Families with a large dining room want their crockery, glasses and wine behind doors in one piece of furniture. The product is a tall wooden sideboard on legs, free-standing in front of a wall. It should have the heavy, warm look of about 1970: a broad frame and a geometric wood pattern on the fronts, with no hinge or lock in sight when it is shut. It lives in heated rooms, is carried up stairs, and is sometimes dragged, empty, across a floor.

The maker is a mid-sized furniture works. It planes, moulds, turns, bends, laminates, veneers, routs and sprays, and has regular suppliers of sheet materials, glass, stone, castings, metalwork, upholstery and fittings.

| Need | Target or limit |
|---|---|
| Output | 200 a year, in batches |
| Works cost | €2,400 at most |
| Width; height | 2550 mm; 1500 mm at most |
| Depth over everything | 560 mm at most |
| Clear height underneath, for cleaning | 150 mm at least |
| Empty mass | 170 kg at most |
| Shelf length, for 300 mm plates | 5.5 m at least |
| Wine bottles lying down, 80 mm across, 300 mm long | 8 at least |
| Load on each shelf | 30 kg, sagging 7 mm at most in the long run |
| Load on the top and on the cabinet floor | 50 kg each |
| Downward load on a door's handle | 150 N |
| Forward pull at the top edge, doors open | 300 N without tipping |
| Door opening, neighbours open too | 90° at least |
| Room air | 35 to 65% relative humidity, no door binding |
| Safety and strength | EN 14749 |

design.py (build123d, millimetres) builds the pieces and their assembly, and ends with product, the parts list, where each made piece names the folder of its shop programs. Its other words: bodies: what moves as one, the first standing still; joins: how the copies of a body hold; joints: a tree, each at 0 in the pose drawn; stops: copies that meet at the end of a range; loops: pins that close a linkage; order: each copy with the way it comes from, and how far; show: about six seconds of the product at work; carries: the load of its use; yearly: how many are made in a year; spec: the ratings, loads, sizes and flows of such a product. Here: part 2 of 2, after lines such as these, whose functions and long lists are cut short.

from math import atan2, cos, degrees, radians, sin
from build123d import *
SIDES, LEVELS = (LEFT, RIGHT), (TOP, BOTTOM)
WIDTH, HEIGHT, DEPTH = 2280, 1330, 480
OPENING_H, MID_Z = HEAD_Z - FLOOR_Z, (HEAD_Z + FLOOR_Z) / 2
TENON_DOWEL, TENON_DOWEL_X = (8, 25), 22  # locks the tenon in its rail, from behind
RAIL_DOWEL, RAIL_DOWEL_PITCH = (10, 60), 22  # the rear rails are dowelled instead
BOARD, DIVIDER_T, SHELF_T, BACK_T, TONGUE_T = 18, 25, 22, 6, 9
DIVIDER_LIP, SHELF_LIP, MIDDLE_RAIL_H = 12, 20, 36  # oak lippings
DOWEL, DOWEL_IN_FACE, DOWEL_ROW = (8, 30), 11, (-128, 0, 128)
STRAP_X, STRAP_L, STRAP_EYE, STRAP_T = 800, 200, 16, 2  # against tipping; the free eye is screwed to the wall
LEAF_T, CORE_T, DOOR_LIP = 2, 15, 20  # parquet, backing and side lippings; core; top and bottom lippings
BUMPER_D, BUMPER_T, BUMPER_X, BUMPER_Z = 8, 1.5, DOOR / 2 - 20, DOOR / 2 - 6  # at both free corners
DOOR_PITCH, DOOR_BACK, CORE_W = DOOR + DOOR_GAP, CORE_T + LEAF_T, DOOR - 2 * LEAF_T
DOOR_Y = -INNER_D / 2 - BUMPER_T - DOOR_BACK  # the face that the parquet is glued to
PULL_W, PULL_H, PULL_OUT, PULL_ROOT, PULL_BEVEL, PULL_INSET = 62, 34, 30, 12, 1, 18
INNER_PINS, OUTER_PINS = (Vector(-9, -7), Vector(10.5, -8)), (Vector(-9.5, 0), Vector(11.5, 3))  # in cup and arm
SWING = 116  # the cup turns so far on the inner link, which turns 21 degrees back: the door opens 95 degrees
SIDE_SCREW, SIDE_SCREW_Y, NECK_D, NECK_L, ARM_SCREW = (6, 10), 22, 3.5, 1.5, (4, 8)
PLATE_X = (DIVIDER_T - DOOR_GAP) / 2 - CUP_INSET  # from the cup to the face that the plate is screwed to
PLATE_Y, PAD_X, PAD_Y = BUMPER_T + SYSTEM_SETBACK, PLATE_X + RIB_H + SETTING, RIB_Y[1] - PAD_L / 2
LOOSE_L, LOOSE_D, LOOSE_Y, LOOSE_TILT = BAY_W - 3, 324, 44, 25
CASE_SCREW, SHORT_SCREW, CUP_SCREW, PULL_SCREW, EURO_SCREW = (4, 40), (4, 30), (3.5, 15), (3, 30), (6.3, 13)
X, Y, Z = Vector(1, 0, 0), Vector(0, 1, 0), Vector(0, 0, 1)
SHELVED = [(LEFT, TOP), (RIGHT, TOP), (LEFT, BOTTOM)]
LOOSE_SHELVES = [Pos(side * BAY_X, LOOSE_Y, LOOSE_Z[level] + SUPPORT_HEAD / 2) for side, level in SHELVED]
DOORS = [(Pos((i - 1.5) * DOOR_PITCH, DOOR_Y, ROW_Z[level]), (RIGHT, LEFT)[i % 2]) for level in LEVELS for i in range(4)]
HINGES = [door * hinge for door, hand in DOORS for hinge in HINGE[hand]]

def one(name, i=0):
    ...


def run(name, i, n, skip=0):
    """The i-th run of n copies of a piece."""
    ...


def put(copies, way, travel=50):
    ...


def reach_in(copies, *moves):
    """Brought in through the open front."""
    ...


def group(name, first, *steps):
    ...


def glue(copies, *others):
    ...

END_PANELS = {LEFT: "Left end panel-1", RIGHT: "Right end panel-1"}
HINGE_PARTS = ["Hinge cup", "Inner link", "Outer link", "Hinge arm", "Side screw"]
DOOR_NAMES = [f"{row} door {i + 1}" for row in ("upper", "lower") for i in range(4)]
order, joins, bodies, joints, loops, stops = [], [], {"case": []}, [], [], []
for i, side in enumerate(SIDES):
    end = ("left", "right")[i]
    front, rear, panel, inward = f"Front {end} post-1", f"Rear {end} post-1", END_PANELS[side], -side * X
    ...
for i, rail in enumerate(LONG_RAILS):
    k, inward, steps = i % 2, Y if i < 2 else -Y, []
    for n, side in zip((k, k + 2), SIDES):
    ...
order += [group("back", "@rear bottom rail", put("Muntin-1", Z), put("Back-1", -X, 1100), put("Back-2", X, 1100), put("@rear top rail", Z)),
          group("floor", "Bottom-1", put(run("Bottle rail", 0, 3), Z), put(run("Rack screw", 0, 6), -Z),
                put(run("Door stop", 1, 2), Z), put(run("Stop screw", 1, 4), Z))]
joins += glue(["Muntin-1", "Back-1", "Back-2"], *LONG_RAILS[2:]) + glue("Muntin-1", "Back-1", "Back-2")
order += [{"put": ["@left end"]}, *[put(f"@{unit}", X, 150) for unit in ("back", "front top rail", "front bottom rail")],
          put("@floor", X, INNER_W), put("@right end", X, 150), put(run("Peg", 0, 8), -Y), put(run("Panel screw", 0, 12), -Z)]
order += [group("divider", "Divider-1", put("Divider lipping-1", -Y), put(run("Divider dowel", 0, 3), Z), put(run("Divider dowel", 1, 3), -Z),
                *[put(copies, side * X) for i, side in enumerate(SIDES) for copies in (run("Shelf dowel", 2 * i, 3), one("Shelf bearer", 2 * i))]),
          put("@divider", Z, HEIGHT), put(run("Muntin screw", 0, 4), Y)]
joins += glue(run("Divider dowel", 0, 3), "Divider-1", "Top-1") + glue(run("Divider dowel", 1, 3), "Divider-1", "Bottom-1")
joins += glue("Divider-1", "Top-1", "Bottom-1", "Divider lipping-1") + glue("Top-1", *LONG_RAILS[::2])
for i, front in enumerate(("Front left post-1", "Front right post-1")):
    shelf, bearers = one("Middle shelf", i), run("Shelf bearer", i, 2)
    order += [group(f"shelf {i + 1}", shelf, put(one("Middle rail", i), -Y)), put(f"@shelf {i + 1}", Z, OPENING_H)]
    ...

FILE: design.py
order += [put(run("Door stop", 0, 2), Y), put(run("Stop screw", 0, 4), Y), put("Top-1", Z),
          put(run("Wall strap", 0, 2), Y), put(run("Strap screw", 0, 2), Y)]

# A loose shelf goes in tilted, past the hinge stile, and its pins are pushed in under it.
for i, ((side, level), place) in enumerate(zip(SHELVED, LOOSE_SHELVES)):
    shelf, centre = one("Loose shelf", i), place.position + Z * SHELF_T / 2
    opening_z = MID_Z + level * (OPENING_H + MIDDLE_RAIL_H) / 4
    order += [group(f"loose shelf {i + 1}", shelf, put(one("Shelf lipping", i), -Y)),
              {"put": [f"@loose shelf {i + 1}"], "turn": {"at": list(centre), "axis": list(Y), "angle": LOOSE_TILT},
               "path": [[side * DOOR_PITCH - centre.X, 0, opening_z - centre.Z], [0, -DEPTH, 0]]}]
    joins += glue(shelf, one("Shelf lipping", i))
    for k, end in enumerate(SIDES):
        pins = run("Shelf pin", 2 * i + k, 2)
        order += [reach_in(pins, -150 * end * X)]
        joins += [[shelf, pin, "rests"] for pin in pins] + [[pin, END_PANELS[side] if end == side else "Divider-1", "press"] for pin in pins]

# Doors. Each opens fully by itself; the two on the divider meet at their pulls if both are opened square.
# The leaves are taped together and pressed on with the backing, in a frame that holds both flush with the lippings.
for i, (name, (door, hand)) in enumerate(zip(DOOR_NAMES, DOORS)):
    board, back = one(("Left door core", "Right door core")[i % 2], i // 2), one("Door backing", i)
    lippings = [one("Top lipping", i), one("Bottom lipping", i), *run("Side lipping", i, 2)]
    tiles = [one(("End-notched strip", "Edge-notched strip")[i % 2], i // 2), *run("Long strip", i, 3), *run("Short strip", i, 4), one("Centre tile", i)]
    cups, inner, outer, arms, screws, bumpers = (run(piece, i, 2) for piece in (*HINGE_PARTS, "Bumper"))
    steps = [*[put(*step) for step in zip(lippings, (Z, -Z, -X, X))], put(back, Y), *[put(t, -Y) for t in tiles], put(one("Pull", i), Z),
             put(run("Pull screw", i, 2), Z), put(bumpers, Y), *[put(list(unit), Y, 90) for unit in zip(cups, inner, outer, arms, screws)],
             put(run("Cup screw", i, 4), Y)]
    order += [reach_in(run(piece, i, n), 50 * hand * X) for piece, n in (("Hinge plate", 2), ("Plate screw", 4), ("Arm screw", 2))]
    order += [group(name, board, *steps), put("@" + name, -Y, 150)]
    joins += glue(board, *lippings, back, *tiles) + glue(lippings[0], one("Pull", i)) + glue(back, *lippings, *bumpers)
    bodies[name] = [board] + [copy for step in steps for copy in step["put"] if copy not in inner + outer + arms + screws]
    bodies[f"{name} inner links"], bodies[f"{name} outer links"] = inner, outer
    pin = [{"at": list((HINGES[2 * i] * Pos(p)).position), "axis": list(-hand * Z)} for p in (*INNER_PINS, *OUTER_PINS)]
    joints += [{"name": f"{name} inner links", "type": "hinge", "on": "case", "moves": f"{name} inner links", **pin[1]},
               {"name": f"{name} outer links", "type": "hinge", "on": "case", "moves": f"{name} outer links", **pin[3]},
               {"name": name, "type": "hinge", "on": f"{name} inner links", "moves": name, **pin[0], "range": [0, SWING], "holds_by": [cups[0], inner[0]]}]
    loops += [{"between": [f"{name} outer links", name], **pin[2]}]
    stops += [{"joint": name, "at": 0, "between": [bumpers[1 - i // 4], one("Middle rail", i // 2 % 2)]},
              {"joint": name, "at": SWING, "between": [cups[0], inner[0]]}]

MADE = {
    "oak": ["Front left post", "Front right post", "Rear left post", "Rear right post", "Front top rail", "Front bottom rail",
            "Rear top rail", "Rear bottom rail", "Side top rail", "Side bottom rail", "Loose tenon", "Peg", "Long cleat", "Short cleat",
            "Muntin", "Divider lipping", "Middle rail", "Shelf bearer", "Door stop", "Hinge stile", "Shelf lipping", "Bottle rail",
            "Top lipping", "Bottom lipping", "Side lipping", "Long strip", "End-notched strip", "Edge-notched strip", "Short strip",
            "Centre tile", "Pull"],
    "plywood": ["Top", "Bottom", "Left end panel", "Right end panel", "Back", "Divider", "Middle shelf", "Loose shelf",
                "Left door core", "Right door core", "Door backing"]}
SCREWS = {"Rail": CASE_SCREW, "Panel": CASE_SCREW, "Muntin": CASE_SCREW, "Rack": CASE_SCREW, "Stop": SHORT_SCREW, "Strap": SHORT_SCREW,
          "Cup": CUP_SCREW, "Pull": PULL_SCREW}

DOWELS = {"Tenon": TENON_DOWEL, "Rail": RAIL_DOWEL, "Divider": DOWEL, "Shelf": DOWEL, "Stile": DOWEL}
CUP_HINGE = {"bought": "self-closing concealed hinge, 35 mm cup, half overlay, 95 degrees, slide-on, EN 15570 level 2", "material": "steel", "finish": "nickel"}
NEARLY = SWING - 6

product = {
    "name": "Oak highboard with eight parquet doors",
    "yearly": 200,
    "pieces": {
        **{name: {"folder": name.lower().replace(" ", "_").replace("-", "_"), "material": material, "finish": "oak"}
           for material, names in MADE.items() for name in names},
        **{f"{use} screw": {"bought": f"WOOD {d}x{length}"} for use, (d, length) in SCREWS.items()},
        **{f"{use} dowel": {"bought": f"fluted beech dowel {d} x {length}", "material": "beech", "finish": "beech"}
           for use, (d, length) in DOWELS.items()},
        **dict.fromkeys(HINGE_PARTS, CUP_HINGE),
        "Hinge plate": {"bought": "slide-on cross mounting plate with height slots, screws 32 apart", "material": "zinc", "finish": "nickel",
                        "threads": [{"male": False, "d": ARM_SCREW[0], "pitch": 0.7, "from": [PLATE_X, PAD_Y, 0], "to": [PAD_X, PAD_Y, 0]}]},
        "Plate screw": {"bought": "Euro screw {} x {} for a 5 mm hole".format(*EURO_SCREW), "material": "steel", "finish": "nickel",
                        "threads": [{"male": True, "d": EURO_SCREW[0], "pitch": -1.8, "from": [0, 0, 0], "to": [0, 0, -EURO_SCREW[1]]}]},
        "Arm screw": {"bought": "ISO7045 M{}x{}".format(*ARM_SCREW)},
        "Bumper": {"bought": f"FOOT {BUMPER_D}x{BUMPER_T}"},
        "Wall strap": {"bought": f"anti-tip strap, steel rope with two eyes, {STRAP_L} long, 1 kN", "material": "steel", "finish": "zinc steel"},
        "Shelf pin": {"bought": "ribbed push-in shelf pin for a 5 mm hole", "material": "steel", "finish": "nickel"}},
    "bodies": bodies,
    "joins": joins,
    "joints": joints,
    "loops": loops,
    "stops": stops,
    "order": order,
    "carries": [{"on": [copy], "newtons": 300} for copy in run("Loose shelf", 0, 3) + run("Middle shelf", 0, 2)]
    + [{"on": ["Top-1"], "newtons": 500}, {"on": ["Bottom-1"], "newtons": 500}],
    "show": [{"move": dict(zip(DOOR_NAMES[:2], (SWING, NEARLY))), "seconds": 1.3},
             {"move": dict(zip(DOOR_NAMES[6:], (NEARLY, SWING))), "seconds": 1.3},
             {"move": dict(zip(DOOR_NAMES[2:6], (NEARLY, SWING, SWING, NEARLY))), "seconds": 1.6},
             {"move": dict.fromkeys(DOOR_NAMES, 0), "seconds": 1.8}],
    "spec": {"size": [WIDTH, DEPTH / 2 + STRAP_T - DOOR_Y + LEAF_T + PULL_OUT, HEIGHT], "grams": 150000,
             "loads": [{"on": "Pull-1", "newtons": 150, "way": list(-Z)}]},
}
